**Hand-over note: seabed seismometers, after the customer visit**

The customer is a marine geophysics group that surveys faults from its own ship. They need a pair of ocean bottom seismometers, one broadband and one short-period. Each goes over the side, records on the seabed and comes back to the surface on command, with no line to the ship.

- 30 pairs a year.
- Depth 6,000 m. Water at 2 °C, after lying on a hot deck.
- Recording time: 12 months for the broadband unit, 60 days for the short-period one.
- The broadband record mustn't carry the shaking of the unit's body in the current.
- Seabed slopes up to 10°, often soft ooze. The sensors must then stand within 2° of plumb.
- The broadband sensor is the customer's: 90 mm across, 96 mm high, 1.2 kg, with a 106 mm collar 65 mm up, an M6 thread underneath and two M3 threads on top, 36 mm apart. The short-period unit needs three components at 4.5 Hz.
- Each unit must obey the ship from 8 km away.
- Deck space: 1.3 x 1.0 m for the broadband unit, 0.8 x 0.45 m for the other.
- The pair weighs at most 300 kg in air, with all that it takes down.
- The ship's crane lifts each unit from above and snatches it. The lifting points must take 4,500 N and 1,400 N, with the units hanging 14° and 10° out of true.
- The crew starts both units and sets their clocks on deck, without opening anything sealed.
- Both must be found at the surface by day and by night.

The maker is a small marine-instrument workshop. Two fitters do the assembly, and there is no tooling for mass production, only simple moulds.

# The design

**What the sea asks for**

At 6,000 m the pressure is 61 MPa. Whatever holds air must be a pressure vessel, and everything else should flood. A unit that returns without a line needs ballast to leave behind, so each gets a steel anchor and a float that lets go of it.

Energy comes next. The broadband recorder and its sensor draw about 0.05 A at 10.8 V. Seven lithium packs of 76 Ah give 7 x 76 / 0.05 = 10,640 h, or 443 days. The short-period unit draws about 0.04 A, so one pack gives 79 days.

**Lift: glass or foam**

A 330 mm glass sphere displaces 19.4 kg of seawater and weighs 8.5 kg, so it lifts 10.9 kg. Four lift 44 kg and weigh 34 kg. Syntactic foam at 0.52 kg/l would need about 85 l and weigh 44 kg for the same lift, and the electronics would still need a vessel. Glass wins. Three spheres carry two packs each; the fourth carries the seventh pack, an alkaline pack for the release, and the recorder and release boards. Two foam blocks add 12 kg of lift.

The short-period unit has one sphere. A second one in line would sit where the release hooks must stand. Shaped foam at bow, stern and deck adds about 10 kg of lift instead, and two steel keels keep it upright at the surface.

**Keeping the current off the broadband sensor**

A sensor inside the float would record every sway. An arm that sets it down alongside would add a 270 mm housing to a unit already 0.9 m wide, over the 1.0 m limit. So the housing hangs in the middle of the four spheres and drops 135 mm to the seabed, under the shell. Two galvanic links hold it up against three acetal posts and corrode through in about 12 hours. A slack rope brings it home.

On a 10° slope it drifts 135 x tan 10° = 24 mm as it falls. In ooze the rope's slack lets it settle 100 mm further and drift 235 x tan 10° = 41 mm. A 330 mm shaftway, with 30 mm all round, would be 11 mm too narrow for that, even before the plastic plates shrink by up to 1.3% on the way down. So the shaftway is 370 mm. At depth its edge comes 2.4 mm inward, which leaves 50 - 2.4 - 41.4 = 6 mm. The inner posts stand outside it, and the foam blocks behind them, 49 mm off the housing. The foam's posts, 320 mm out, come about 4 mm inward, and the lid has drifted 31 mm when it sinks below the foam, so 49 - 4 - 31 = 14 mm are left there. Blocks 29 mm off would add 1.3 kg of lift, but the housing would touch them.

The housing is 7075 aluminium, hard anodised: a 270 mm tube with a 218 mm bore and 56 mm caps. The tube's bore sees 2 x 61 x 270² / (270² - 218²) = 350 MPa, and a cap's middle 1.24 x 61 x (109/56)² = 287 MPa, against a yield of about 500 for the tube and 440 for plate as thick as the caps. Each cap has two radial O-rings.

The short-period sensor stays in its sphere. That sphere lies in a hard seat in the base plate, over the anchor's bearers, and four 100 N springs press it down, so that ground motion reaches the geophones.

**Levelling**

Motors could drive two axes level, but gravity does it without power. Both units use the same two-axis gimbal, free to turn right round, and motors work only the brakes. Each axis runs in two flanged 10 x 15 x 4 bearings, and a wave spring sets them with 40 N. At a friction coefficient of 0.0015, the pair drags with about 0.6 N mm. A brass bob under the broadband sensor rights it with about 4 N mm a degree, so the bearings cost some 0.15°. The wires run through one hollow shaft on each axis and add a drag that I can't calculate.

In each brake a 12 V micro gearmotor turns an M5 screw. For 20 N at the nut, thread and collar need about 20 N mm; the motor is rated at 30. The thread's lead angle is about 3°, so it locks itself. The lever multiplies by 42.5/24, which puts 35 N on an 18 mm radius: about 0.19 N m at a friction of 0.3. That holds a levelled sensor. A unit lying on its side pulls with about 4 x 57 = 230 N mm, so the gimbal slips. I accept that, since the brakes open on the seabed and the sensor then levels itself anew.

**Letting go of the anchor**

A release motor in a dry housing needs a moving seal at 61 MPa. A wire that corrodes when current passes needs none. One hook in the middle would be simplest, but the middle is taken in both units. So two hooks at the ends of the base plate reach under steel stirrups on the anchor, and one wire loop holds both tails. It is bare at two posts, and a burn at either frees both hooks.

The broadband anchor weighs 67 kg, 330 N a hook, 22 mm from the pivot. Two strands with an effective lever of 67 mm need 330 x 22 / (2 x 67) = 54 N each, or 108 N in a 2 g snatch. A spring under the wing nut sets 150 N. It is there because the plastic base plate shrinks about 1.3% from hot deck to seabed, 11 mm between the stirrups. For the same reason the hook's nose is 38 mm long, so that it still reaches under the stirrup. The stirrups stand free in wide slots, so that the float can leave at a tilt. Detent pins block the hooks until launch, and their lanyards hang out through the shell.

**Frame, shells and how they are made**

The plates are routed HDPE. A 10 mm aluminium base plate of 0.67 m² would weigh 18 kg, and 11 kg of that would remain in water; HDPE floats. It also creeps, so at the frame's posts and legs each bolt clamps a flanged titanium bush. Those posts, legs and bolts are titanium too, because stainless can pit in the plates' crevices.

The shells carry no pressure, so at 30 a year simple moulds suit them: the orange one is vacuum-formed ASA with a 3.75 mm wall, the yellow one rotationally moulded HDPE. Anchors, hooks and brackets are laser-cut, which needs no tooling. Gimbal rings are milled, and the two bearing seats in the outer ring, like those in the inner ring, are reamed in line.

The crane takes a bent hoop of stainless tube: 316 on the yellow unit, duplex 1.4462 on the orange one. Both stand on the same duplex feet, welded with 2209 filler. On the orange one, 14° of lean puts 1,080 N sideways at 290 mm over two legs: 153 MPa in 25 x 3 tube. That decides the wall. Its feet lie fore and aft, the way that moment acts, with steel backing plates under the top plate.

**Bought parts and cables**

I buy spheres, packs, foam, geophones, connectors, links, 10 km acoustic transducers, flashing beacons and radio whips. Watertight leads run from the instrument sphere to everything electrical outside it but the beacons, which have their own cells, and the plates have 24 mm holes or a window for their plugs. A deck socket by each hoop brings out USB and the GPS time pulse.

**Assembly and service**

The gimbal is built round its sensor and trimmed level before it goes into housing or sphere. The yellow base plate is hooked to its anchor before sphere, top plate and floats go on. The orange frame goes up from base plate to cradle, spheres and top plate; then the housing is drawn up from below. Frame meets anchor, hooks are closed and pinned, the wire is tightened, and the shell goes on, followed by its fastenings and the beacon. For service these come off first, then the shell. In the instrument spheres a service loop lets the upper half be lifted far enough to reach the plugs.

**Check against the brief**

- 30 pairs a year: the processes suit it; fitting time is to be tested.
- Depth: the housing's plain sections are below yield, and the glass is rated for 7,000 m. But at the thread in the lid's middle the stress about doubles, to 2 x 287 = 574 MPa against 440. The lid must be thicker, and all its holes worked out, before the housing is pressure-tested.
- Recording time: met on rated capacity, 443 days against 365 and 79 against 60; cold capacity to be tested.
- Current noise: separate housing, which stays clear of the float on a slope in ooze too; to be tested at sea.
- Slope of 10°: at depth and in ooze the housing has 6 mm to spare at the shaftway and 14 mm at the foam; to be tested.
- Within 2° of plumb: to be tested, because of the wires; the short-period gimbal, without a bob, still needs its righting moment worked out.
- Sensors: the clamp ring takes the 90 mm body, but the model's collar has two flats and a dowel hole that the brief doesn't give. The customer must confirm them, or the ring's wire well and dowel must move. Three 4.5 Hz geophones serve the other unit.
- Command from 8 km: transducer rated for 10 km, just the slant range at 6 km depth; its signal margin is to be worked out and tested.
- Deck space: met, 1,166 x 896 mm over the orange anchor, and 724 x about 410 mm with the yellow unit's lanyards, against 1,300 x 1,000 and 800 x 450.
- Mass: the pieces add up to about 293 kg for the pair, close to the limit; to be weighed.
- Lifting: to be proof-loaded, top plate included, since its nearest posts stand 69 mm from the orange hoop's legs. With bending in its own plane, this hoop reaches an estimated 175 MPa. In 316, which yields at about 205, that would be a factor of 1.17, too little for a load on a ship's crane. Duplex steel 1.4462 yields at about 450: 450 / 175 = 2.6 in the same tube, at a higher price. The yellow hoop, leaning 10°, sees 243 x 215 / (2 x 673) = 39 MPa sideways against 205; its bending in plane and the top plates' are still to be worked out.
- Start on deck: met, through the deck socket.
- Finding: beacon and radio on each unit; to be tested at sea.
- Return: each float's spare lift and trim aren't shown yet; both must be summed from its pieces' weights in water.

The weak spots stay open. One jammed hook keeps a unit down, though either burn point opens both; the hooks need a second release, or the customer's consent, which I've yet to ask for. The two links may part at different times and leave the housing askew for a while; whether it can jam must be worked out. The yellow hoop and the hooks are 316, which can pit over a year, so they and the orange hoop need a look after each recovery.

design.py (build123d, millimetres) builds the pieces and their assembly, and ends with product, the parts list, where each made piece names the folder of its shop programs. Its other words: bodies: what moves as one, the first standing still; joins: how the copies of a body hold; joints: a tree, each at 0 in the pose drawn; stops: copies that meet at the end of a range; loops: pins that close a linkage; couples: gears, screws, belts and cables; springs: their two ends; cables: drawn only; order: each copy with the way it comes from, and how far; show: about six seconds of the product at work; digs: goes into the ground; yearly: how many are made in a year; spec: the ratings, loads, sizes and flows of such a product; drives: what moves each axis. Part 1 of 4:

FILE: design.py
"""A pair of ocean bottom seismometers: the orange broadband unit and the yellow short-period unit."""

import math
from functools import cache

from build123d import *


# Orange shell. Heights are from the seabed, the nose points to -y.
O_WALL, Y_WALL = 3.75, 4  # the orange one is drawn from 10 mm sheet
O_RIM_WALL, Y_RIM_WALL, FLOOR_WALL = 0.95, 0.85, 0.85  # at a recess, inner and outer radii differ by these parts of the wall
O_WIDTH, O_LENGTH, O_CORNER = 880, 1150, 275  # at the rim
O_RIM, O_DECK, O_EDGE, O_SLOPE = 30, 624, 50, 6
O_STEP_Y, O_STEP = -80, 25  # the rim stands higher behind this line
SCOOP_X, SCOOP_Y, SCOOP_DEPTH, SCOOP_TIP, SCOOP_BLEND = 150, -25, 28, 28, 12
TAIL_Y, TAIL_RADIUS, TAIL_DEPTH = 590, 175, 40
NOSE_WIDTH, NOSE_BACK, NOSE_DEPTH, NOSE_CORNER, NOSE_BLEND, NOSE_FLOOR = 132, -446, 68, 18, 13, 10
WINDOW_WIDTH, WINDOW_Y, WINDOW_LENGTH = 160, -440, 32
WINDOW_CORNER, WINDOW_DEEP_CORNER, WINDOW_STEP = 4.5, 10.5, 16  # round for the router bits, at the deck and below it
TROUGH_Y, TROUGH_LENGTH, TROUGH_WIDTH, TROUGH_DEPTH, TROUGH_BLEND, TROUGH_LEDGE = 157, 300, 50, 20, 10, 7
VENT_Y, VENT_Z, VENT_LENGTH, VENT_HEIGHT, VENT_CORNER, VENT_CUT = 236, 229, 160, 88, 40, 10
RIM_LAND = 1  # taken off the rim's long sides, on which it stands to be routed
O_SONAR_Y, O_SONAR_HOLE, EYE_Y, EYE_HEIGHT = 60, 122, 380, 45
RECESS_DRAFT, LEDGE = 6, 5  # a recess keeps a ledge round the opening in its floor
SHELL_LUG_AT, SHELL_LUG_INSIDE, SHELL_LUG_LENGTH, SHELL_LUG_HEIGHT = (391, 120), 378, 50, 40  # bolted down through the side openings

# Yellow shell
Y_AT = (1057, -25, 0)
Y_WIDTH, Y_LENGTH, Y_CORNER = 392, 724, 155
Y_RIM, Y_DECK, Y_EDGE, Y_SLOPE = 45, 404, 122, 1.2
Y_SONAR_Y, WELL_RADIUS, WELL_DEPTH, WELL_BLEND = -152, 66, 26, 22
WELL_SLOT_Y, WELL_SLOT_LENGTH, WELL_SLOT_WIDTH, WELL_CORNER = -76, 226, 46, 16
Y_POST_X, Y_POST_Y, DIMPLE_D, DIMPLE_DEPTH, Y_RIM_BLEND, Y_FLOOR_BLEND = 104, 172, 40, 20, 7, 5

# Deck fittings
O_HOOP_Y, O_HOOP_SPAN, O_HOOP_TOP, O_HOOP_TUBE = TROUGH_Y, 250, 874, 25
Y_HOOP_Y, Y_HOOP_SPAN, Y_HOOP_TOP, Y_HOOP_TUBE = -78, 184, 578, 22
O_HOOP_WALL, Y_HOOP_WALL, FOOT_LENGTH, FOOT_WIDTH, FOOT_THICK, FOOT_HOLES, FLOOD_HOLE = 3, 2.5, 84, 36, 8, 56, 10
HOOP_VENT_D, HOOP_VENT_Z = 4, (424, 460)  # in the outside of the yellow hoop's right leg
O_FOOT_TURN, Y_FOOT_TURN, BACKING_THICK = 90, 50, 6  # the orange feet lie fore and aft, the way a unit tilts on the crane, the yellow ones aslant
SONAR_D, SONAR_HEIGHT, SONAR_BOLTS, SONAR_CAP_SCREWS, SONAR_BOSS = 96, 97, 30, 32, (16, 3)
GUARD_D, GUARD_BORE, GUARD_THICK, GUARD_CIRCLE, GUARD_POST_D, GUARD_HEIGHT = 118, 94, 6, 53, 8, 110
LUG_HEIGHT, LUG_THICK, LUG_FOOT, LUG_BASE, LUG_TOP, LUG_EYE = 55, 12, 10, 84, 24, 20
BEACON_D, BEACON_LENGTH, BEACON_COLLAR, BEACON_HEAD, BEACON_LAMP, BEACON_PITCH = 25, 420, 40, 30, 50, 48
BEACON_SOCKET, BEACON_PLAY, BEACON_SCREW, BEACON_SCREW_Z, BEACON_SCREW_TURN = 12, 0.1, (4, 6), 5, 135  # a set screw holds the head on the tube
O_BEACON_Z, Y_BEACON_Z, O_MAST_Z, Y_MAST_Z = 665, 415, 714, 440
MAST_HEIGHT, MAST_WIDTH, MAST_GAP, MAST_END, MAST_SLIT, MAST_PINCH, MAST_SCREWS = 44, 48, 2, 74, 3, (67, 12), 37
O_MAST_CAP, Y_MAST_CAP, MAST_THREAD = 21, 43, 24
WHIP_D, WHIP_LENGTH, WHIP_BASE_D, WHIP_BASE, WHIP_PITCH, WHIP_FLATS, WHIP_COLLAR = 5, 680, 10, 20, 34, 13, 12
O_DECK_SOCKET, DECK_SOCKET_D, DECK_SOCKET_HEIGHT, DECK_SOCKET_THREAD = (94, TROUGH_Y), 22, 30, 14
Y_DECK_SOCKET = (-42, -90)  # behind the transducer, where the glass cannot reach the head of its bolt
BLOCK_WIDTH, BLOCK_LENGTH, BLOCK_HEIGHT, BLOCK_CORNER, BLOCK_EDGE = 100, 50, 52, 12, 4
BLOCK_BACK, BLOCK_SCREWS, BLOCK_SCREW_Z, BLOCK_SINK_D = -440, 64, 34, 13
BAR_LENGTH, BAR_WIDTH, BAR_HEIGHT, BAR_BOLTS = 124, 20, 28, 100

# Anchors and frames
ANCHOR_THICK, BASE_THICK, PLATE_THICK, SINK_DEPTH = 20, 25, 20, 10
O_ANCHOR = (896, 1166, 272)  # width, length, corner
O_ANCHOR_NOTCH, O_ANCHOR_BAND = (500, 45), 105
Y_ANCHOR, Y_ANCHOR_BAND, Y_ANCHOR_BAR, Y_BEARER_Y, Y_BEARER, SOLE_THICK = (380, 712, 150), 20, 30, 62, 24, 5
O_BASE, O_CRADLE, O_TOP = (830, 1100, 260), (810, 1040, 270), (748, 1018, 266)
Y_BASE, Y_TOP = (382, 714, 150), (300, 550, 90)
O_BASE_WINDOW = (245, 315, 150)  # x, y, diameter
FLOAT, FLOAT_HEIGHT, FLOAT_BEVEL, FLOAT_START, FLOAT_PLAY = (364, 696, 141), 150, (16, 45), 30, 4
FLOAT_BOLTS, FLOAT_INSERT, FLOAT_POST_HOLE = (112, 228), 20, 27
BOW_RELIEF, VACUUM_ROOM, PLUG_ROOM = (132, 24), (36, 180), (170, 275)
DECK_FLOAT, DECK_FLOAT_Y, DECK_FLOAT_BOLTS = (140, 220, 38), 80, (100, 165)
PLUG_WINDOW, PLUG_WINDOW_Y = (110, 56, 20), 228
KEEL, KEEL_Y, KEEL_BOLTS, KEEL_CORNER = (285, 140, 12), 157, 120, 10
SHAFTWAY_D, TOP_NOTCH_WIDTH = 370, 200  # on a slope in ooze the sensor housing drifts 41
POST_D, FRAME_GAP, LEG_GAP, STUD_THREAD, STUD_FLATS, DECK_POST_D, LEG_D = 16, 290, 201, 40, (13, 10), 25, 20
BUSH_HOLE, BUSH_D, BUSH_BORE, BUSH_FLANGE_D, BUSH_FLANGE = 12, 11.9, 8.5, 25, 3
BUSH_SQUEEZE = 0.3  # more than the 0.2 by which a plate thins at depth
FOAM_X, FOAM_WIDTH, FOAM_LENGTH, FOAM_POST = 278, 188, 220, (320, 70)
O_INNER_POST, O_END_POST_Y, O_END_LEG, O_SIDE_LEG, O_DECK_POST = (170, 105), 335, (90, 450), (300, 150), (280, 240)
O_SPHERE, O_PORT_TURN = (180, 285), 54
CUSHION_BORE, CUSHION_CORD, CUSHION_SEAT_D, CUSHION_SEAT, SEAT_HOLE_D = 150, 7, 164, 6, 142  # squeezed 20%: a sphere is 2 mm smaller at depth
Y_SPHERE_Z, BOWL_BORE, KEEPER_D = 187, 100, 156  # the yellow sphere lies in a hard seat, over the anchor's bearers
BAY_FLOOD_D, BAY_FLOOD_X, BAY_FLOOD_Y = 20, 156, 170  # two holes flood each bay between the yellow anchor's bars, its sole and the base plate
PRESS_RING_D, PRESS_RING_BORE, PRESS_RING_Z, PRESS_SPRING_AT, PRESS_SEAT_D, PRESS_SEATS = 280, 216, 297, (24, 124), 17, (6, 10)
PRESS_WIRE, PRESS_SPRING_D, PRESS_COILS, PRESS_FREE = 2, 16, 8, 50  # 100 N each; the sphere floats up with 50 N
O_HYDROPHONE, Y_HYDROPHONE, HYDROPHONE_D, HYDROPHONE_LENGTH = (0, -440), (-95, 265), 38, 95
O_LEAD_HOLE, O_AERIAL_HOLE, O_DECK_LEAD_HOLE, LEAD_HOLE_D = (0, -230), (0, -392), (40, 157), 12
PLUG_HOLE = 24  # passes a moulded plug
BASE_TOP = ANCHOR_THICK + BASE_THICK
POST_LENGTH, LEG_LENGTH = FRAME_GAP - 2 * BUSH_FLANGE, LEG_GAP - 2 * BUSH_FLANGE
O_CRADLE_Z = BASE_TOP + LEG_GAP
O_TOP_Z = O_CRADLE_Z + PLATE_THICK + FRAME_GAP
Y_TOP_Z = BASE_TOP + FRAME_GAP
DECK_POST_LENGTH = O_DECK - O_WALL - O_TOP_Z - PLATE_THICK
PRESS_FITTED = Y_TOP_Z - PRESS_RING_Z - PLATE_THICK + sum(PRESS_SEATS)

# Anchor release
O_HOOK_Y, Y_HOOK_Y, O_WIRE_POST, Y_WIRE_POST = 400, 235, (195, 115), (148, 115)
PIVOT_Z, PIVOT_D, HOOK_THICK, HOOK_HUB, HOOK_NOSE, HOOK_FACE = 40, 8, 8, 12, 38, 2
HOOK_TAIL, HOOK_LEAN, HOOK_TAIL_WIDTH, HOOK_EYE, HOOK_BORE = 85, 30, 16, 8, 8.3
STIRRUP_D, STIRRUP_SPAN, STIRRUP_BEND, STIRRUP_OUT, STIRRUP_SUNK, WELD_CHAMFER_D = 10, 50, 20, 22, 12, 18  # the welds are dressed flush
# The stirrups stand free in wide slots, so that a float can leave at any tilt. Two screw heads on the anchor locate it, too short to cock in their holes.
# From a hot deck to 2 C and 610 bar the base plate shrinks 1.3%, 11 mm between the orange stirrups: the rear head has a slot for that, and the hook's nose still reaches under the bar.
ROOM_IN, ROOM_OUT, ROOM_BESIDE, SLOT_CORNER, PEG_X, PEG_HOLE, PEG_SCREW = 5, 14, 8, 6.5, 65, 16, 8
BRACKET_THICK, BRACKET_WIDTH, BRACKET_HEIGHT, BRACKET_FOOT, BRACKET_HOLES, BRACKET_SPAN = 4, 24, 74, 60, (28, 50), 20
# A lock pin through both brackets stands 1.25 from the shut hook's tail, and carries the anchor in transport and while the wire is rigged.
RIGGING_HOLE, RIGGING_Z, LANYARD_HOLE = 6.2, 64.5, 16  # before launch its lanyard draws it out through the shell's far wall
LOCK_PIN_D, LOCK_PIN_TIP, LOCK_PIN_SHOULDER, LOCK_PIN_TAB, LOCK_PIN_EYE = 6, 7, (10, 2), (3.5, 8), 2.5
WIRE_POST_D, WIRE_POST_HEIGHT, WIRE_GROOVE_D, WIRE_GROOVE = 25, 46, 21, 3
BURN_WIRE_D = 1.6  # 7 x 7 rope of 316, 1.2 under its jacket; it breaks at 850 N
TENSIONER_LENGTH, TENSIONER_OUT, TENSIONER_EYE, TENSIONER_Y, TENSIONER_HEIGHT = 130, 40, 18, 30, 54
TAKE_UP_WIRE, TAKE_UP_D, TAKE_UP_COILS, TAKE_UP_FREE, TAKE_UP_FITTED = 2.5, 20, 16, 100, 62  # 150 N; 60 N are left when the wire's path is 23 mm shorter
TAKE_UP = TENSIONER_OUT - TENSIONER_EYE / 2 - BRACKET_THICK
WIRE_WRAP = WIRE_GROOVE_D / 2 + 1
STIRRUP_TOP = BASE_TOP + PIVOT_Z + HOOK_FACE + STIRRUP_D / 2  # centre of the bar
LOCK_Z, LOCK_EYE = BASE_TOP + RIGGING_Z, LOCK_PIN_SHOULDER[1] + LOCK_PIN_TAB[1] - LOCK_PIN_EYE / 2 - 1.5

# Glass spheres and what they hold, from the sphere's centre
SPHERE_D, GLASS, TAPE_WIDTH = 330, 12, 40  # 13 inch instrument housing
PORT_PITCH, PORT_FACE, PORT_BACK, PORT_STUD, PORT_ROWS, PORT_FAN, PLUG_END = 1.27, 164, 153.2, 22, (60, 76), 16, 52
# Micro circular connectors by their contacts: stud, flats, the locking sleeve's thread, its pitch and its diameter
CONNECTORS = {8: (11.11, 19, 15.875, 1.411, 22), 12: (12.7, 22, 20.64, 1.588, 28)}  # 7/16-20 and 5/8-18 UNF; 1/2-20 UNF and 13/16-16 UN
PORT_WASHER, PORT_SPRING, PORT_SPRING_FITTED = (13, 25, 1.5), (12.8, 25.4, 0.9), 1.1  # the disc spring is 1.45 high when free
SEAT_TOP, SEAT_THICK, SEAT_BORE = -80, 16, 192
SEAT_BED = 3  # soft sealant: at depth the glass comes in 0.7 round the seat, the bed shears, and the seat's screws move less than 0.1
TRAY_D, TRAY_THICK, MOUNT_RADIUS, MOUNT_ANGLE, TRAY_ANGLE, RISER = 250, 4, 102, 45, 60, 20
TRAY_FLAT, TRAY_LEAD_HOLE, TIP_ROOM = 102, (80, 78), (6, 2.5)
PACK, PACK_LUGS, PACK_Y = (204, 68, 64), 218, 36
AA_PACK, AA_LUGS, C_PACK, C_LUGS, ALKALINE_Y = (58, 52, 30), 74, (104, 52, 52), 120, -61
BOARD, BOARD_HOLES, BOARD_THICK, BOARD_Y, BOARD_LOW, BOARD_HIGH = (90, 56), (41, 24), 1.6, 66, 6, 15
SOCKETS = {"west": (-45, 0), "east": (45, 0), "left": (-24, 28), "middle": (0, 28), "right": (14, 28), "corner": (28, 28)}  # mouths at the board's edges

# Sensor housing, from the gimbal's centre
HOUSING_D, HOUSING_BORE, CAP_THICK, SPIGOT, SPIGOT_PLAY, CAP_CIRCLE = 270, 218, 56, 20, 0.1, 122
SEAL_BORE, SEAL_CORD, SEAL_GROOVE_D, SEAL_GROOVE, SEAL_PLACES = 208, 3.5, 212.4, 4.8, (5.5, 14)  # stretched 2% in its groove
SEAL_LEAD, SEAL_LEAD_ANGLE = 3.5, 20  # the bore's mouths are 1.1 wider than a fitted ring
SUPPORT_D, SUPPORT_LENGTH, SUPPORT_STUD, SUPPORT_FLATS, LID_UNDER = 10, 76, 8, (8, 8), 108
LID_PORT, LID_VALVE, LID_ANODE, VALVE = (55, -65), (-55, -65), (0, 75), (19, 9, 16)  # the valve's flats, their height, and its own
SHELF_D, SHELF_FLATS, SHELF_THICK = 214, 196, 3  # the gimbal's leads come up past the flats
SENSOR_DROP, ROPE_SLACK, LINK_D, LINK_SPAN, LINK_GAP, LINK_STUDS = 135, 100, 16, 100, 0.5, (38, 16)
# The links draw the lid up against three posts, which take all tilt and sway. Their spigots stand in radial slots, so that the top plate can shrink.
DOCK_D, DOCK_CIRCLE, DOCK_FIRST, DOCK_SPIGOT, DOCK_SLOT, DOCK_THREAD = 40, 105, 30, (21.6, 19, 9), (30, 22, 10), 24
DOCK_VENT = 10  # each slot runs on outward past its post's shoulder, so that it floods

# Gimbal: the outer axis is x, the inner axis y
RING_HEIGHT, RING_WALL, RING_GAP, BRAKE_ROOM, RING_BLEND = 22, 8, 1.5, 16, 4.5
SENSOR_D, SENSOR_BELOW, SENSOR_ABOVE = 90, 54, 42
CORE_D, SENSOR_EDGE = 64, 3
SENSOR_COLLAR_D, SENSOR_COLLAR_FLATS, SENSOR_COLLAR, KEY_X, KEY_HOLE, KEY_DEPTH = 106, 93, 3, -49, 3.1, 6  # collar and dowel give a sensor its height and heading
CLAMP_D, CLAMP_PAD, CLAMP_PAD_WIDTH, CLAMP_BOSS, BOSS_WIDTH = 102, 54, 38, 63.5, 20
EAR_END, EAR_WIDTH, EAR_SCREW, SLIT = 66, 18, 60.5, 2
INNER_SIDE, INNER_PAD, INNER_BOSS, INNER_CORNER, INNER_ROUND = 71, 80, 87, 32, 42
OUTER_D, OUTER_BORE, BRAKE_BAY = 215, 194, 78
WIRE_WELL_D, WIRE_WELL_DEPTH, CLAMP_WELL_Y, INNER_WELL_X = 8, 16, -51.5, -76
BEARING_BORE, BEARING_D, BEARING_WIDTH, BEARING_FLANGE_D, BEARING_FLANGE = 10, 15, 4, 16.5, 0.8  # F6700
SEAT_D, JOURNAL_D = 15, 9.99  # H7 and g5: both rings slide in, and keep their play in the cold
PRELOAD_WASHER, PRELOAD_GAP, PRELOAD_FREE = (10.3, 13.5, 0.25), 2.2, 3  # 50 N/mm: it sets both bearings of an axis with 40 N, and the outer axis carries 23 N
FAR_SINK_D, FAR_SINK = 18, 1.4  # the bearing under it is sunk in its ring
SHAFT_HEAD_D, SHAFT_HEAD, SHAFT_THREAD_D, SHAFT_PITCH, SHAFT_THREAD, SHAFT_BORE = 13, 2.5, 8, 0.75, 7.3, 5.05
LINER_D, LINER_BORE, LINER_LENGTH, LINER_OUT = 5, 4.5, 21.5, 0.6  # thirteen loose cores of 0.6 fill a quarter of it; their plug's shell goes on after threading
WELL_LINER = (7.2, 7.9, 5)  # bore, diameter, length
SHAFT_SLOT, SHAFT_RELIEF_D, SHAFT_RELIEF = (1.5, 1.2), 7, 1.3
TRIM, TRIM_SCREWS = (64, 10, 22), 36
BOB_D, BOB_FOOT_D, BOB_HEIGHT, BOB_LAND, BOB_HOLE = 77, 48, 10, 2, 13  # 280 g: the seismometer rights itself with 4 N mm a degree
BOB_WASHER, BOB_THREAD = (6.6, 22, 2), 10
TILT, TILT_SCREWS, TILT_TURN = (44, 16, 8), 36, 45
GEOPHONE_D, GEOPHONE_LENGTH, GEOPHONE_SEAT, GEOPHONE_X_Z, GEOPHONE_Y_Z, GEOPHONE_LEADS = 25.4, 33, 25.5, -39, -11, 26
GEOPHONE_EJECT, GEOPHONE_X_STOP, GEOPHONE_Y_STOP = 22, -12, 11  # the shoulders lie where the block balances
INNER_BRAKE_Y, INNER_BACK_Y = CLAMP_PAD + BRAKE_ROOM, CLAMP_BOSS + RING_GAP
OUTER_BRAKE_X, OUTER_BACK_X = INNER_PAD + BRAKE_ROOM, INNER_BOSS + RING_GAP
FIRST_JOURNAL, SECOND_JOURNAL = BEARING_FLANGE + RING_WALL + BRAKE_ROOM, PRELOAD_GAP + BEARING_FLANGE - FAR_SINK + RING_WALL + RING_GAP
HOUSING_FLOOR = -RING_HEIGHT / 2 - SUPPORT_LENGTH
SHELF_Z = RING_HEIGHT / 2 + SUPPORT_LENGTH
TUBE_LENGTH = LID_UNDER - HOUSING_FLOOR + 2 * SPIGOT
O_GIMBAL_Z = SENSOR_DROP + CAP_THICK - HOUSING_FLOOR
DOCK_LENGTH = O_TOP_Z - O_GIMBAL_Z - LID_UNDER - CAP_THICK
LINK_HALF = (DOCK_LENGTH - LINK_GAP) / 2

# Brake: z is the gimbal's axis, inward from the ring; the screw lies along y
DISC_D, DISC_THICK, DISC_BORE, DISC_SCREWS = 36, 7, 10.1, 24
BASE_X, BASE_Y, BASE_PLATE, BASE_SCREWS, BASE_HOLE = (-29, 33), (-13, 30), 4, 30, 11
SCREW_X, SCREW_Z, SCREW_D, SCREW_LEAD, SCREW_TURNS = 26, 9.5, 5, 0.8, 2.5
THRUST_Y, THRUST_THICK, THRUST_WIDTH, THRUST_TOP = 5, 5, 10, 14.5
COLLAR_D, COLLAR, STUB_D, STUB, SCREW_NECK, SCREW_LENGTH = 8, 2, 3, 6.5, 8, 27
MOTOR_PLATE, MOTOR_PLATE_THICK, MOTOR_PLATE_SCREWS, MOTOR_SCREWS = (15, 14.5), 1.5, 10, 9
COUPLING_D, COUPLING_LENGTH, COUPLING_Y, COUPLING_SCREWS = 9, 12, -10, 7
LEVER_Y, LEVER_PIVOT_X, LEVER_Z, LEVER_THICK, LEVER_WIDTH, LEVER_END = 24, -24, 9, 5, 7.8, 20.5
LEVER_PIN_D, LEVER_BOSS_D, LEVER_RELIEF, FORK_X, FORK_WIDTH, RUN_PLAY = 3, 8, (16, 1.6), 18.5, 3.1, 0.1
LEVER_BORE, PIN_HEAD_D, PIN_HEAD, PIN_RUNS_D, PIN_PRESSED_D, PIN_PRESSED, DOWEL_SEAT = 4, 6, 0.8, 3.95, 3.03, 8, 2.98
NUT_SIZE, NUT_ARM, NUT_ARM_X = (9, 8, 10), 4.7, 15
NUT_AXIS = SCREW_Z - BASE_PLATE - RUN_PLAY
LEAF, LEAF_THICK, LEAF_SCREWS, PAD = (26, 5), 0.3, 20, (5, 5, 2)  # the pad is hard, and the leaf follows it up

PITCH = {1.6: 0.35, 2: 0.4, 3: 0.5, 4: 0.7, 5: 0.8, 6: 1, 8: 1.25, 10: 1.5}  # metric coarse
CLEAR = {1.6: 1.8, 2: 2.4, 3: 3.4, 4: 4.5, 5: 5.5, 6: 6.6, 8: 9, 10: 11}
WASHER = {5: 1, 6: 1.6, 8: 1.6}
WIDE_WASHER = {5: 1.2, 8: 2}
SINK_D = {6: 20, 8: 24}  # room for a socket over a flange bolt
UP, DOWN = (Align.CENTER, Align.CENTER, Align.MIN), (Align.CENTER, Align.CENTER, Align.MAX)
X, Y, Z = Vector(1, 0, 0), Vector(0, 1, 0), Vector(0, 0, 1)


def tan(angle):
    return math.tan(math.radians(angle))


def polar(radius, angle):
    return radius * math.cos(math.radians(angle)), radius * math.sin(math.radians(angle))


def quad(x, y):
    return [(x, y), (-x, y), (-x, -y), (x, -y)]


def ring(radius, count, first=0, y=0):
    return [(a, b + y) for a, b in (polar(radius, first + 360 * k / count) for k in range(count))]


def across(span, y=0):
    return [(span / 2, y), (-span / 2, y)]


def facing(point, way):
    """A place at a point, with its z along a way."""
    return Plane(point, z_dir=way).location


def lifted(points, z):
    return [(x, y, z) for x, y in points]


# Sizes that follow from the others, and hole patterns
STUD_LENGTH = Y_DECK - DIMPLE_DEPTH - Y_WALL - Y_TOP_Z - PLATE_THICK - WIDE_WASHER[8]
STIRRUP_HEIGHT = STIRRUP_TOP - ANCHOR_THICK + STIRRUP_SUNK
HOOK_TIP = polar(HOOK_TAIL, 90 + HOOK_LEAN)
POST_THREAD, GUARD_THREAD, STUD_SOCKET, SUPPORT_SOCKET, STUD_RELIEF, SEAT_THREAD = 22, 15, 14, 11, 2, 9.5  # depths
PORT_THREAD, TILT_THREAD, TRIM_THREAD, BOSS_THREAD, BASE_END_THREAD, WHIP_THREAD = 24, 7, 10, 8.5, 5, 23
STIRRUP_HOLE, BRACKET_BEND, BRACKET_CORNER, BLOCK_SINK, CAP_SINK_D, DISC_SINK, STUB_FLAT, THRUST_BORE = 10.2, 5, 10, 10, 11, (6, 3.2), 0.5, 5.03
GEOPHONE_WAYS = [*lifted(across(2 * GEOPHONE_LEADS), GEOPHONE_X_Z), (0, -GEOPHONE_LEADS, GEOPHONE_Y_Z)]  # the second balances the first
O_HOOP_HEIGHT = O_HOOP_TOP - O_TOP_Z - PLATE_THICK - FOOT_THICK
Y_HOOP_HEIGHT = Y_HOOP_TOP - Y_TOP_Z - PLATE_THICK - FOOT_THICK
HOOP_VENTS = [((Y_HOOP_SPAN + Y_HOOP_TUBE) / 2, 0, z - Y_HOOP_TOP + Y_HOOP_HEIGHT) for z in HOOP_VENT_Z]
BAR_SCREW_Z = O_DECK - NOSE_DEPTH + BLOCK_SCREW_Z - O_TOP_Z - PLATE_THICK
CAP_SINK, CAP_THREAD, LID_THREAD = 7, 23, 19  # a cap's screws still hold by 6 mm when its inner seal has left the tube
LID_PORTS = {LID_PORT: CONNECTORS[12][0], LID_VALVE: CONNECTORS[8][0]}  # 1/2-20 and 7/16-20 UNF
LID_THREADS = {8: [*across(LINK_SPAN), LID_ANODE], 10: [(0, 0)]}
TRIM_Y = -INNER_BACK_Y - RING_WALL / 2
BASE_END_HOLES = [(SCREW_X + x, BASE_Y[0], BASE_PLATE / 2) for x, _ in across(MOTOR_PLATE_SCREWS)]
MOTOR_PLATE_HOLES = [(4.2, [(0, 0)]), (CLEAR[1.6], across(MOTOR_SCREWS)), (2.2, across(MOTOR_PLATE_SCREWS, BASE_PLATE / 2 - SCREW_Z))]
TILT_HOLES = ring(TILT_SCREWS / 2, 2, TILT_TURN)
MOUNTS, TRAY_MOUNTS = quad(*polar(MOUNT_RADIUS, MOUNT_ANGLE)), quad(*polar(MOUNT_RADIUS, TRAY_ANGLE))
CAP_SCREWS = ring(CAP_CIRCLE, 6)
O_POSTS = quad(*O_INNER_POST) + quad(*FOAM_POST) + [(0, O_END_POST_Y), (0, -O_END_POST_Y)]
O_LEGS = quad(*O_END_LEG) + quad(*O_SIDE_LEG)
Y_DECK_FLOAT, Y_KEEL_BOLTS = [(0, y) for y in DECK_FLOAT_BOLTS], quad(KEEL_BOLTS / 2, KEEL_Y)
BAY_FLOODS = quad(BAY_FLOOD_X, BAY_FLOOD_Y) + across(2 * BAY_FLOOD_X)
DOCKS, SHELL_LUGS = ring(DOCK_CIRCLE, 3, DOCK_FIRST), across(2 * SHELL_LUG_AT[0], SHELL_LUG_AT[1])
O_DECK_POSTS = [(0, EYE_Y)] + quad(*O_DECK_POST)
O_FEET = [Location((x, y, 0), O_FOOT_TURN) for x, y in across(O_HOOP_SPAN, O_HOOP_Y)]
Y_FEET = [Location((x, y, 0), math.copysign(Y_FOOT_TURN, x)) for x, y in across(Y_HOOP_SPAN, Y_HOOP_Y)]
O_FOOT_BOLTS, Y_FOOT_BOLTS = ([tuple((foot * Pos(hole)).position)[:2] for foot in feet for hole in across(FOOT_HOLES)] for feet in (O_FEET, Y_FEET))
O_GUARD_POSTS, Y_GUARD_POSTS = ring(GUARD_CIRCLE, 6, 0, O_SONAR_Y), ring(GUARD_CIRCLE, 6, 30, Y_SONAR_Y)
O_SONAR_BOLTS, Y_SONAR_BOLTS = ring(SONAR_BOLTS, 3, 90, O_SONAR_Y), ring(SONAR_BOLTS, 3, 90, Y_SONAR_Y)
O_WHIP = (0, BLOCK_BACK + BAR_WIDTH / 2)
O_BAR_BOLTS = across(BAR_BOLTS, O_WHIP[1])
PINCH_BOLTS = [(MAST_WIDTH / 2, -MAST_PINCH[0], side * MAST_PINCH[1]) for side in (1, -1)]
LITHIUM_HOLES = [hole for y in (0, PACK_Y, -PACK_Y) for hole in across(PACK_LUGS, y)]
TRAY_PACK_HOLES = LITHIUM_HOLES + across(AA_LUGS, ALKALINE_Y) + across(C_LUGS, ALKALINE_Y)
TRAY_BOARD_HOLES, SHELF_BOARD_HOLES = ([(x, y + shift) for x, y in quad(*BOARD_HOLES)] for shift in (BOARD_Y, 0))
PORTS = [Rot(0, 0, turn) * Rot(0, row, 0) for row in PORT_ROWS for turn in (0, -PORT_FAN, PORT_FAN)] + [Rot(0, 0, -2 * PORT_FAN) * Rot(0, PORT_ROWS[0], 0)]
HEMISPHERES = {"Battery hemisphere": [8], "Instrument hemisphere": [8] * 6, "Broadband hemisphere": [8, 8, 8, 12, 8, 8, 8]}  # contacts, port by port
VACUUM_PORT = Rot(0, -PORT_ROWS[0], 0)


def bracket_places(hook_y, wire_post):
    """Two brackets at each hook and one for the tensioner, on the base plate."""
    hooks = [Location((side * BRACKET_SPAN / 2 - side * BRACKET_THICK, y, 0), 90 - 90 * side) for y in (hook_y, -hook_y) for side in (1, -1)]
    return hooks + [Location((wire_post[0] + WIRE_WRAP, TENSIONER_Y, 0), 90)]


def release_bolts(hook_y, wire_post):
    return [tuple((place * Pos(x, 0)).position)[:2] for place in bracket_places(hook_y, wire_post) for x in BRACKET_HOLES] + quad(*wire_post)


@cache
def tapped(d, depth, pitch=None):
    """A blind thread down from z = 0, with the tap drill three pitches deeper."""
    pitch = pitch or PITCH[d]
    with BuildPart() as hole:
        Cylinder(d / 2, depth, align=DOWN)
        Cylinder(tap_drill(d, pitch) / 2, depth + 3 * pitch, align=DOWN)
    return hole.part


def tap_drill(d, pitch=None):
    return round(round((d - (pitch or PITCH[d])) * 20) / 20, 2)


@cache
def lead_in(d, size=0.5):
    """The chamfer at the mouth of a bore, down from z = 0."""
    with BuildPart() as mouth:
        Cone(d / 2 - size, d / 2 + size, 2 * size, align=DOWN)
    return mouth.part


def ends(part):
    return part.edges().group_by(Axis.Z)[0] + part.edges().group_by(Axis.Z)[-1]


# Shells


def recess(outline, depth, blend, grow):
    """The body that sinks a drafted recess into a deck at z = 0; outline is its floor."""
    with BuildPart() as body:
        with BuildSketch(Plane.XY.offset(-depth - grow)):
            add(outline)
            if grow:
                offset(amount=grow * (1 - tan(RECESS_DRAFT)))
        extrude(amount=depth + grow + 10, taper=-RECESS_DRAFT)
        fillet(body.faces().sort_by(Axis.Z)[0].edges(), blend + FLOOR_WALL * grow)
    return body.part


def rim_of(body, cutter):
    """The edges that a cutter has left between its recess and the skin."""
    skin = Shell(cutter.faces())
    sunk = [face for face in body.faces() if skin.distance_to(face.position_at(0.5, 0.5)) < 0.01]
    edges = [edge for face in sunk for edge in face.edges()]
    return [edge for edge in edges if sum(edge.is_same(other) for other in edges) == 1]


def trough_outline(less=0):
    with BuildSketch() as trough:
        with Locations((0, TROUGH_Y)):
            SlotOverall(TROUGH_LENGTH - 2 * less, TROUGH_WIDTH - 2 * less)
    return trough.sketch


def window_outline(corner):
    with BuildSketch() as window:
        with Locations((0, WINDOW_Y)):
            RectangleRounded(WINDOW_WIDTH, WINDOW_LENGTH, corner)
    return window.sketch


def vent_plane(side):
    """In the middle of the sloping side wall, at its opening."""
    x = O_WIDTH / 2 - O_WALL / 2 - (VENT_Z - O_RIM) * tan(O_SLOPE)
    return Plane((side * x, VENT_Y, VENT_Z - O_DECK), x_dir=Y * side, z_dir=X * side)


def far_wall(width, length, corner, rim, slope, y):
    """The x of a shell's far side, at the height of the lock pins."""
    less = (LOCK_Z - rim) * tan(slope)
    return corner + less - width / 2 - math.sqrt(corner**2 - (y - length / 2 + less + corner) ** 2)


O_LANYARDS = [(far_wall(O_WIDTH, O_LENGTH, O_CORNER, O_RIM, O_SLOPE, O_HOOK_Y), y, LOCK_Z - O_DECK) for y in (O_HOOK_Y, -O_HOOK_Y)]
Y_LANYARDS = [(far_wall(Y_WIDTH, Y_LENGTH, Y_CORNER, Y_RIM, Y_SLOPE, Y_HOOK_Y), y, LOCK_Z - Y_DECK) for y in (Y_HOOK_Y, -Y_HOOK_Y)]


@cache
def orange_hull(inset=0, skirt=0):
    """The solid under the orange skin, or under one that lies inset inside it; the deck is z = 0."""
    height = O_DECK - O_RIM
    with BuildSketch() as scoop:
        with Locations((SCOOP_X + O_WIDTH / 3, SCOOP_Y)):
            RegularPolygon(O_WIDTH / 3, 4)
        fillet(scoop.vertices(), SCOOP_TIP)
    with BuildSketch() as tail:
        with Locations((0, TAIL_Y)):
            Circle(TAIL_RADIUS)
    with BuildSketch() as nose:
        with Locations((0, NOSE_BACK)):
            RectangleRounded(NOSE_WIDTH, 200, NOSE_CORNER, align=(Align.CENTER, Align.MAX))
    side = recess(scoop.sketch, SCOOP_DEPTH, SCOOP_BLEND, inset)
    recesses = [(side, SCOOP_BLEND), (mirror(side, Plane.YZ), SCOOP_BLEND),
                (recess(tail.sketch, TAIL_DEPTH, SCOOP_BLEND, inset), SCOOP_BLEND),
                (recess(nose.sketch, NOSE_DEPTH, NOSE_FLOOR, inset), NOSE_BLEND),
                (recess(trough_outline(), TROUGH_DEPTH, TROUGH_BLEND, inset), TROUGH_BLEND)]
    with BuildPart() as hull:
        for z in (-height - skirt, -inset):
            less = 2 * (height + z) * tan(O_SLOPE) + 2 * inset
            with BuildSketch(Plane.XY.offset(z)):
                RectangleRounded(O_WIDTH - less, O_LENGTH - less, O_CORNER - inset)
        loft(ruled=True)
        fillet(hull.edges().group_by(Axis.Z)[-1], O_EDGE - inset)
        for cutter, blend in recesses:
            add(cutter, mode=Mode.SUBTRACT)
            fillet(rim_of(hull.part, cutter), blend - O_RIM_WALL * inset)
    return hull.part


def make_orange_shell():
    outside, inside = orange_hull(), orange_hull(O_WALL, 20)
    with BuildPart() as shell:
        add(outside)
        add(inside, mode=Mode.SUBTRACT)
        Box(O_WIDTH - 2 * RIM_LAND, 2 * O_LENGTH, 2 * O_DECK, mode=Mode.INTERSECT)
        with BuildSketch(Plane.XY.offset(O_RIM + O_STEP - O_DECK)):
            with Locations((0, O_STEP_Y)):
                Rectangle(O_LENGTH, O_LENGTH, align=(Align.CENTER, Align.MIN))
        extrude(amount=-2 * O_STEP, mode=Mode.SUBTRACT)
        extrude(window_outline(WINDOW_CORNER), WINDOW_STEP, both=True, mode=Mode.SUBTRACT)
        with BuildSketch(Plane.XY.offset(1)):
            add(window_outline(WINDOW_DEEP_CORNER))
            add(trough_outline(TROUGH_LEDGE))
            with Locations((0, O_SONAR_Y)):
                Circle(O_SONAR_HOLE / 2)
            with Locations((0, EYE_Y)):
                Circle(CLEAR[10] / 2)
        extrude(amount=-2 * NOSE_DEPTH, mode=Mode.SUBTRACT)
        with BuildSketch(vent_plane(1), vent_plane(-1)):
            RectangleRounded(VENT_LENGTH, VENT_HEIGHT, VENT_CORNER)
        extrude(amount=VENT_CUT, both=True, mode=Mode.SUBTRACT)
        with Locations([facing(at, X) for at in O_LANYARDS]):  # for the lock pins
            Cylinder(LANYARD_HOLE / 2, 2 * VENT_CUT, mode=Mode.SUBTRACT)
    return shell.part


def make_shell_lug():
    """Cemented to the sloping wall; it stands on the cradle plate"""
    foot = O_WIDTH / 2 - O_WALL - (O_CRADLE_Z + PLATE_THICK - O_RIM) * tan(O_SLOPE)
    with BuildPart() as lug:
        with BuildSketch(Plane.XZ):
            Polygon((SHELL_LUG_INSIDE, 0), (foot, 0), (foot - SHELL_LUG_HEIGHT * tan(O_SLOPE), SHELL_LUG_HEIGHT), (SHELL_LUG_INSIDE, SHELL_LUG_HEIGHT), align=None)
        extrude(amount=SHELL_LUG_LENGTH / 2, both=True)
        with Locations(facing((SHELL_LUG_AT[0], 0, 0), -Z)):
            add(tapped(10, DOCK_THREAD), mode=Mode.SUBTRACT)
    return lug.part


def well_outline(less=0):
    with BuildSketch() as well:
        with Locations((0, Y_SONAR_Y)):
            Circle(WELL_RADIUS - less)
        with Locations((0, WELL_SLOT_Y)):
            RectangleRounded(WELL_SLOT_LENGTH - 2 * less, WELL_SLOT_WIDTH - 2 * less, WELL_CORNER - less)
        fillet([v for v in well.vertices() if Y_SONAR_Y + 1 < v.Y < WELL_SLOT_Y and 1 < abs(v.X) < WELL_RADIUS], WELL_BLEND + less)
    return well.sketch


@cache
def yellow_hull(inset=0, skirt=0):
    """The solid under the yellow skin, or under one that lies inset inside it; the deck is z = 0."""
    height, grow = Y_DECK - Y_RIM + skirt, skirt * tan(Y_SLOPE) - inset
    with BuildSketch() as spot:
        Circle(DIMPLE_D / 2)
    dimple = recess(spot.sketch, DIMPLE_DEPTH, Y_FLOOR_BLEND, inset)
    well = recess(well_outline(), WELL_DEPTH, Y_FLOOR_BLEND, inset)
    with BuildPart() as hull:
        with BuildSketch(Plane.XY.offset(-height)):
            RectangleRounded(Y_WIDTH + 2 * grow, Y_LENGTH + 2 * grow, Y_CORNER + grow)
        extrude(amount=height - inset, taper=Y_SLOPE)
        fillet(hull.edges().group_by(Axis.Z)[-1], Y_EDGE - inset)
        for cutter in [well, *(Pos(at) * dimple for at in quad(Y_POST_X, Y_POST_Y))]:
            add(cutter, mode=Mode.SUBTRACT)
            fillet(rim_of(hull.part, cutter), Y_RIM_BLEND - Y_RIM_WALL * inset)
    return hull.part


def make_yellow_shell():
    outside, inside = yellow_hull(), yellow_hull(Y_WALL, 20)
    with BuildPart() as shell:
        add(outside)
        add(inside, mode=Mode.SUBTRACT)
        with BuildSketch(Plane.XY.offset(1)):
            add(well_outline(LEDGE))
            with Locations(quad(Y_POST_X, Y_POST_Y)):
                Circle(CLEAR[8] / 2)
        extrude(amount=-2 * WELL_DEPTH, mode=Mode.SUBTRACT)
        with Locations([facing(at, X) for at in Y_LANYARDS]):  # for the lock pins
            Cylinder(LANYARD_HOLE / 2, 2 * VENT_CUT, mode=Mode.SUBTRACT)
    return shell.part


# Anchors and release


def stirrup_holes(hook_y):
    return quad(STIRRUP_SPAN / 2, hook_y + STIRRUP_OUT)


def pegs(hook_y):
    """The front one, then the rear one."""
    return [(PEG_X, side * (hook_y + STIRRUP_OUT)) for side in (-1, 1)]


def make_orange_anchor():
    width, length, corner = O_ANCHOR
    with BuildPart() as anchor:
        with BuildSketch() as plan:
            RectangleRounded(*O_ANCHOR)
            with Locations((0, length / 2), (0, -length / 2)):
                RectangleRounded(O_ANCHOR_NOTCH[0], 2 * O_ANCHOR_NOTCH[1], 20, mode=Mode.SUBTRACT)
            RectangleRounded(width - 2 * O_ANCHOR_BAND, 2 * O_HOOK_Y - 20, corner - O_ANCHOR_BAND, mode=Mode.SUBTRACT)
            with Locations(stirrup_holes(O_HOOK_Y)):
                Circle(STIRRUP_HOLE / 2, mode=Mode.SUBTRACT)
            with Locations(pegs(O_HOOK_Y)):
                Circle(PEG_SCREW / 2, mode=Mode.SUBTRACT)  # M8
        extrude(amount=ANCHOR_THICK)
    return anchor.part


def make_yellow_anchor():
    """A frame with two bars for the stirrups, and two bearers under the sphere's seat; the keels hang between them."""
    width, length, corner = Y_ANCHOR
    with BuildSketch() as room:
        RectangleRounded(width - 2 * Y_ANCHOR_BAND, length - 2 * Y_ANCHOR_BAND, corner - Y_ANCHOR_BAND)
        for y, bar in ((Y_HOOK_Y + STIRRUP_OUT, Y_ANCHOR_BAR), (Y_BEARER_Y, Y_BEARER)):
            with Locations((0, y), (0, -y)):
                Rectangle(width, bar, mode=Mode.SUBTRACT)
        fillet([v for v in room.vertices() if min(abs(abs(v.Y) - y) for y in (Y_HOOK_Y + STIRRUP_OUT, Y_BEARER_Y)) < Y_ANCHOR_BAR], 10)
    with BuildPart() as anchor:
        with BuildSketch(Plane.XY.offset(SOLE_THICK)):
            RectangleRounded(*Y_ANCHOR)
            add(room.sketch, mode=Mode.SUBTRACT)
            with Locations(pegs(Y_HOOK_Y)):
                Circle(PEG_SCREW / 2, mode=Mode.SUBTRACT)  # M8
        extrude(amount=ANCHOR_THICK - SOLE_THICK)
        with Locations(lifted(stirrup_holes(Y_HOOK_Y), ANCHOR_THICK)):
            CounterSinkHole(STIRRUP_HOLE / 2, WELD_CHAMFER_D / 2, counter_sink_angle=90)
    return anchor.part


def make_anchor_sole():
    """Spreads the yellow unit's weight on ooze, and keeps the ooze off its keels and base plate"""
    with BuildPart() as sole:
        with BuildSketch():
            RectangleRounded(*Y_ANCHOR)
        extrude(amount=SOLE_THICK)
    return sole.part


def make_stirrup():
    half = STIRRUP_SPAN / 2
    with BuildPart() as stirrup:
        with BuildLine(Plane.XZ):
            FilletPolyline((-half, 0), (-half, STIRRUP_HEIGHT), (half, STIRRUP_HEIGHT), (half, 0), radius=STIRRUP_BEND)
        with BuildSketch():
            with Locations((-half, 0)):
                Circle(STIRRUP_D / 2)
        sweep()
    return stirrup.part


def make_release_hook():
    """Its nose points along x, under the stirrup; the burn wire holds its tail."""
    with BuildPart() as hook:
        with BuildSketch() as side:
            Circle(HOOK_HUB)
            Polygon((0, HOOK_FACE), (0, -HOOK_HUB), (HOOK_NOSE, -HOOK_HUB / 2), (HOOK_NOSE, HOOK_FACE), align=None)
            fillet(side.vertices().group_by(Axis.X)[-1], 2)
            with Locations((HOOK_TIP[0] / 2, HOOK_TIP[1] / 2)):
                SlotCenterToCenter(HOOK_TAIL, HOOK_TAIL_WIDTH, rotation=90 + HOOK_LEAN)
            Circle(HOOK_BORE / 2, mode=Mode.SUBTRACT)  # loose on its pin, for silt
            with Locations(HOOK_TIP):
                Circle(HOOK_EYE / 2, mode=Mode.SUBTRACT)
        extrude(amount=HOOK_THICK)
    return hook.part


def angle_bracket(height, holes):
    """holes lists (diameter, height) in the upright leg."""
    with BuildPart() as bracket:
        with BuildSketch(Plane.XZ) as side:
            Rectangle(BRACKET_FOOT, BRACKET_THICK, align=Align.MIN)
            Rectangle(BRACKET_THICK, height, align=Align.MIN)
            fillet(side.vertices().sort_by_distance((BRACKET_THICK, BRACKET_THICK, 0))[0], BRACKET_BEND)
            fillet(side.vertices().sort_by_distance((0, 0, 0))[0], BRACKET_BEND + BRACKET_THICK)
        extrude(amount=BRACKET_WIDTH / 2, both=True)
        fillet(bracket.edges().filter_by(Axis.X).group_by(Axis.Z)[-1], BRACKET_CORNER)
        for d, z in holes:
            with Locations(facing((0, 0, z), -X)):
                Hole(d / 2)
        with Locations([(x, 0, BRACKET_THICK) for x in BRACKET_HOLES]):
            Hole(CLEAR[6] / 2)
    return bracket.part


def make_release_bracket():
    return angle_bracket(BRACKET_HEIGHT, [(PIVOT_D, PIVOT_Z), (RIGGING_HOLE, RIGGING_Z)])


def make_tensioner_bracket():
    return angle_bracket(TENSIONER_HEIGHT, [(CLEAR[8], PIVOT_Z)])


def coil_spring(wire, d, fitted):
    with BuildPart() as spring:
        Cylinder(d / 2, fitted, align=UP)
        Hole(d / 2 - wire)
    return spring.part


def make_take_up_spring():
    return coil_spring(TAKE_UP_WIRE, TAKE_UP_D, TAKE_UP_FITTED)


def make_wire_post():
    with BuildPart() as post:
        Cylinder(WIRE_POST_D / 2, WIRE_POST_HEIGHT, align=UP)
        chamfer(ends(post), 0.5)
        with BuildSketch(Plane.XY.offset(PIVOT_Z - WIRE_GROOVE / 2)):
            Circle(WIRE_POST_D)
            Circle(WIRE_GROOVE_D / 2, mode=Mode.SUBTRACT)
        extrude(amount=WIRE_GROOVE, mode=Mode.SUBTRACT)
        Hole(6 / 2)  # M6
    return post.part

# Frames


def frame_plate(outline, thick, holes, seats=(), seat_side=1, sunk=(), pockets=(), bowl=None):
    """An HDPE plate. holes lists (diameter, places), and seats take the spheres' cushions on one side.
    Underneath, sunk lists (bolt, hole, places) and pockets (depth, places). bowl is the height of a sphere that lies in it."""
    with BuildPart() as plate:
        with BuildSketch():
            add(outline)
            for d, points in [*holes, (SEAT_HOLE_D, seats), *((d, points) for _, d, points in sunk)]:
                if points:
                    with Locations(points):
                        Circle(d / 2, mode=Mode.SUBTRACT)
        extrude(amount=thick)
        for d, depth, points in [*((SINK_D[m], SINK_DEPTH, points) for m, _, points in sunk), *((PRESS_SEAT_D, *pocket) for pocket in pockets)]:
            with Locations(points):
                Cylinder(d / 2, depth, align=UP, mode=Mode.SUBTRACT)
        if seats:
            with Locations(lifted(seats, thick if seat_side > 0 else 0)):
                Cylinder(CUSHION_SEAT_D / 2, 2 * CUSHION_SEAT, mode=Mode.SUBTRACT)
        if bowl:
            with Locations((0, 0, bowl)):
                Sphere(SPHERE_D / 2, mode=Mode.SUBTRACT)
    return plate.part


def base_outline(size, hook_y):
    shift = (ROOM_OUT - ROOM_IN) / 2
    with BuildSketch() as plan:
        RectangleRounded(*size)
        with Locations([(0, side * (hook_y + STIRRUP_OUT + shift)) for side in (1, -1)]):
            RectangleRounded(STIRRUP_SPAN + STIRRUP_D + 2 * ROOM_BESIDE, ROOM_IN + STIRRUP_D + ROOM_OUT, SLOT_CORNER, mode=Mode.SUBTRACT)
        with Locations(Pos(pegs(hook_y)[1]) * Pos(0, shift)):
            SlotCenterToCenter(ROOM_IN + ROOM_OUT, PEG_HOLE, rotation=90, mode=Mode.SUBTRACT)
    return plan.sketch


def orange_base():
    return dict(outline=base_outline(O_BASE, O_HOOK_Y), thick=BASE_THICK, holes=[(SHAFTWAY_D, [(0, 0)]), (O_BASE_WINDOW[2], quad(*O_BASE_WINDOW[:2])), (PEG_HOLE, pegs(O_HOOK_Y)[:1])],
                sunk=[(8, BUSH_HOLE, O_LEGS), (6, CLEAR[6], release_bolts(O_HOOK_Y, O_WIRE_POST))])


def orange_cradle():
    with BuildSketch() as plan:
        RectangleRounded(*O_CRADLE)
    return dict(outline=plan.sketch, thick=PLATE_THICK, seats=quad(*O_SPHERE),
                holes=[(SHAFTWAY_D, [(0, 0)]), (BUSH_HOLE, O_POSTS + O_LEGS), (CLEAR[10], SHELL_LUGS), (CLEAR[8], [O_HYDROPHONE]), (PLUG_HOLE, [O_LEAD_HOLE])])


def orange_top():
    with BuildSketch() as plan:
        RectangleRounded(*O_TOP)
        with Locations((0, BLOCK_BACK)):
            RectangleRounded(TOP_NOTCH_WIDTH, TOP_NOTCH_WIDTH, 12, align=(Align.CENTER, Align.MAX), mode=Mode.SUBTRACT)
    return dict(outline=plan.sketch, thick=PLATE_THICK, seats=quad(*O_SPHERE), seat_side=-1,
                holes=[(BUSH_HOLE, O_POSTS), (FLOOD_HOLE, across(O_HOOP_SPAN, O_HOOP_Y)), (CLEAR[10], O_DECK_POSTS + DOCKS + [(0, 0)]), (CLEAR[8], O_FOOT_BOLTS + across(LINK_SPAN)),
                       (CLEAR[6], O_SONAR_BOLTS + O_BAR_BOLTS + [O_DECK_SOCKET]), (CLEAR[5], O_GUARD_POSTS), (PLUG_HOLE, [(0, O_SONAR_Y), O_AERIAL_HOLE, O_DECK_LEAD_HOLE])])


def yellow_base():
    return dict(outline=base_outline(Y_BASE, Y_HOOK_Y), thick=BASE_THICK, bowl=Y_SPHERE_Z - ANCHOR_THICK,
                holes=[(CLEAR[8], Y_KEEL_BOLTS), (BOWL_BORE, [(0, 0)]), (PEG_HOLE, pegs(Y_HOOK_Y)[:1]), (BAY_FLOOD_D, BAY_FLOODS)],
                sunk=[(8, BUSH_HOLE, quad(Y_POST_X, Y_POST_Y)), (8, CLEAR[8], [Y_HYDROPHONE]), (6, CLEAR[6], release_bolts(Y_HOOK_Y, Y_WIRE_POST))])


def yellow_top():
    """The rim of its large hole catches the sphere if a knock lifts that off its seat."""
    with BuildSketch() as plan:
        RectangleRounded(*Y_TOP)
        with Locations((0, PLUG_WINDOW_Y)):
            RectangleRounded(*PLUG_WINDOW, mode=Mode.SUBTRACT)
    return dict(outline=plan.sketch, thick=PLATE_THICK, pockets=[(PRESS_SEATS[1], quad(*PRESS_SPRING_AT))],
                holes=[(BUSH_HOLE, quad(Y_POST_X, Y_POST_Y)), (FLOOD_HOLE, across(Y_HOOP_SPAN, Y_HOOP_Y)), (CLEAR[8], Y_FOOT_BOLTS + quad(*FLOAT_BOLTS) + Y_DECK_FLOAT),
                       (CLEAR[6], Y_SONAR_BOLTS + [Y_DECK_SOCKET]), (CLEAR[5], Y_GUARD_POSTS), (PLUG_HOLE, [(0, Y_SONAR_Y)]), (KEEPER_D, [(0, 0)])])


def press_ring():
    """Four springs press it on the yellow sphere, and the sphere into its seat. It is drawn with its own seat up."""
    with BuildSketch() as plan:
        Circle(PRESS_RING_D / 2)
    return dict(outline=plan.sketch, thick=PLATE_THICK, bowl=PRESS_RING_Z + PLATE_THICK - Y_SPHERE_Z, holes=[(PRESS_RING_BORE, [(0, 0)])], pockets=[(PRESS_SEATS[0], quad(*PRESS_SPRING_AT))])


def make_press_ring():
    return frame_plate(**press_ring())


def make_press_spring():
    return coil_spring(PRESS_WIRE, PRESS_SPRING_D, PRESS_FITTED)


def make_orange_base_plate():
    return frame_plate(**orange_base())


def make_orange_cradle_plate():
    return frame_plate(**orange_cradle())


def make_orange_top_plate():
    return frame_plate(**orange_top())


def make_yellow_base_plate():
    return frame_plate(**yellow_base())


def make_yellow_top_plate():
    return frame_plate(**yellow_top())


def make_keel():
    """Two of them, under the floats, keep the yellow unit upright at the surface."""
    with BuildPart() as keel:
        with BuildSketch():
            RectangleRounded(*KEEL[:2], KEEL_CORNER)
            with Locations(across(KEEL_BOLTS)):
                Circle(8 / 2, mode=Mode.SUBTRACT)  # M8
        extrude(amount=KEEL[2])
    return keel.part


def flanged_bush(grip):
    """Its flange spreads a post's load on the plate at z = 0; the bolt's head lands on its sleeve, so that the bolt is tight on metal."""
    with BuildPart() as bush:
        Cylinder(BUSH_FLANGE_D / 2, BUSH_FLANGE, align=UP)
        Cylinder(BUSH_D / 2, grip - BUSH_SQUEEZE, align=DOWN)
        chamfer(ends(bush), 0.5)
        Hole(BUSH_BORE / 2)
    return bush.part


def make_plate_bush():
    return flanged_bush(PLATE_THICK)


def make_base_bush():
    return flanged_bush(BASE_THICK - SINK_DEPTH)


def pillar(d, length, thread, depth):
    """A round post, tapped at both ends."""
    with BuildPart() as post:
        Cylinder(d / 2, length, align=UP)
        chamfer(ends(post), 0.5)
        with Locations(facing((0, 0, length), Z), facing((0, 0, 0), -Z)):
            add(tapped(thread, depth), mode=Mode.SUBTRACT)
    return post.part


def make_frame_post():
    return pillar(POST_D, POST_LENGTH, 8, POST_THREAD)


def make_frame_leg():
    return pillar(LEG_D, LEG_LENGTH, 8, POST_THREAD)


def make_guard_post():
    return pillar(GUARD_POST_D, GUARD_HEIGHT, 5, GUARD_THREAD)


def studded(d, length, thread, stud, depth, flats=None):
    """A round post with a stud below z = 0, which has a relief, and a thread in its top. flats, for a spanner, is (across, length)."""
    pitch = PITCH[thread]
    with BuildPart() as post:
        Cylinder(d / 2, length, align=UP)
        chamfer(ends(post), 0.5)
        Cylinder(thread / 2, stud, align=DOWN)
        chamfer(post.edges().group_by(Axis.Z)[0], 0.7 * pitch)
        with BuildSketch():
            Circle(d)
            Circle(thread / 2 - 0.7 * pitch, mode=Mode.SUBTRACT)
        extrude(amount=-STUD_RELIEF, mode=Mode.SUBTRACT)
        with Locations((0, 0, length)):
            add(tapped(thread, depth), mode=Mode.SUBTRACT)
        if flats:
            with Locations(lifted(across(flats[0] + d), length)):
                Box(d, d, flats[1], align=DOWN, mode=Mode.SUBTRACT)
    return post.part


def make_shell_stud():
    return studded(POST_D, STUD_LENGTH, 8, STUD_THREAD, STUD_SOCKET, STUD_FLATS)


def make_support_post():
    return studded(SUPPORT_D, SUPPORT_LENGTH, 4, SUPPORT_STUD, SUPPORT_SOCKET, SUPPORT_FLATS)


def make_deck_post():
    with BuildPart() as post:
        Cylinder(DECK_POST_D / 2, DECK_POST_LENGTH, align=UP)
        chamfer(ends(post), 0.5)
        Hole(10 / 2)  # M10
    return post.part


def make_dock_post():
    """Its shoulder meets the housing's lid at z = 0; the taper lets go as soon as the housing drops."""
    root, tip, length = DOCK_SPIGOT
    with BuildPart() as post:
        Cylinder(DOCK_D / 2, DOCK_LENGTH, align=UP)
        chamfer(ends(post), 0.5)
        Cone(tip / 2, root / 2, length, align=DOWN)
        with Locations((0, 0, DOCK_LENGTH)):
            add(tapped(10, DOCK_THREAD), mode=Mode.SUBTRACT)
    return post.part


# Deck fittings


def hoop(span, height, d, wall):
    radius, leg = span / 2, height - span / 2 - d / 2
    with BuildPart() as tube:
        with BuildLine(Plane.XZ):
            Line((-radius, 0), (-radius, leg))
            ThreePointArc((-radius, leg), (0, leg + radius), (radius, leg))
            Line((radius, leg), (radius, 0))
        with BuildSketch():
            with Locations((-radius, 0)):
                Circle(d / 2)
                Circle(d / 2 - wall, mode=Mode.SUBTRACT)
        sweep()
    return tube.part


def make_orange_hoop():
    return hoop(O_HOOP_SPAN, O_HOOP_HEIGHT, O_HOOP_TUBE, O_HOOP_WALL)


def make_yellow_hoop():
    with BuildPart() as tube:
        add(hoop(Y_HOOP_SPAN, Y_HOOP_HEIGHT, Y_HOOP_TUBE, Y_HOOP_WALL))
        with Locations([facing(at, X) for at in HOOP_VENTS]):
            Hole(HOOP_VENT_D / 2, Y_HOOP_TUBE / 2)
    return tube.part


def foot_plate(thick, bolt_hole):
    with BuildPart() as foot:
        with BuildSketch():
            SlotOverall(FOOT_LENGTH, FOOT_WIDTH)
            Circle(FLOOD_HOLE / 2, mode=Mode.SUBTRACT)  # lets the tube flood
            with Locations(across(FOOT_HOLES)):
                Circle(bolt_hole / 2, mode=Mode.SUBTRACT)
        extrude(amount=thick)
    return foot.part


def make_hoop_foot():
    return foot_plate(FOOT_THICK, 8)  # M8


def make_backing_plate():
    """Under the top plate, at each foot of the orange hoop"""
    return foot_plate(BACKING_THICK, CLEAR[8])


def make_guard_ring():
    with BuildPart() as guard:
        with BuildSketch():
            Circle(GUARD_D / 2)
            Circle(GUARD_BORE / 2, mode=Mode.SUBTRACT)
            with PolarLocations(GUARD_CIRCLE, 6):
                Circle(CLEAR[5] / 2, mode=Mode.SUBTRACT)
        extrude(amount=GUARD_THICK)
    return guard.part


def make_guard_lug():
    with BuildPart() as lug:
        with BuildSketch() as side:
            Rectangle(GUARD_D, LUG_FOOT, align=(Align.CENTER, Align.MIN))
            Polygon((-LUG_BASE / 2, LUG_FOOT), (LUG_BASE / 2, LUG_FOOT), (LUG_TOP / 2, LUG_HEIGHT), (-LUG_TOP / 2, LUG_HEIGHT), align=None)
            fillet(side.vertices().group_by(Axis.Y)[-1], 12)
            with Locations((0, LUG_HEIGHT - LUG_EYE - 2)):
                Circle(LUG_EYE / 2, mode=Mode.SUBTRACT)
        extrude(amount=LUG_THICK)
        with Locations([facing((x, LUG_FOOT, LUG_THICK / 2), Y) for x, _ in across(2 * GUARD_CIRCLE)]):
            Hole(CLEAR[5] / 2)
    return lug.part


def saddle_outline(end, tube):
    """From the hoop's leg, which stands at the origin, to y = end."""
    with BuildSketch() as plan:
        with Locations((0, (end + math.copysign(MAST_GAP / 2, end)) / 2)):
            RectangleRounded(MAST_WIDTH, abs(end) - MAST_GAP / 2, 2)
        Circle(tube / 2, mode=Mode.SUBTRACT)
    return plan.sketch
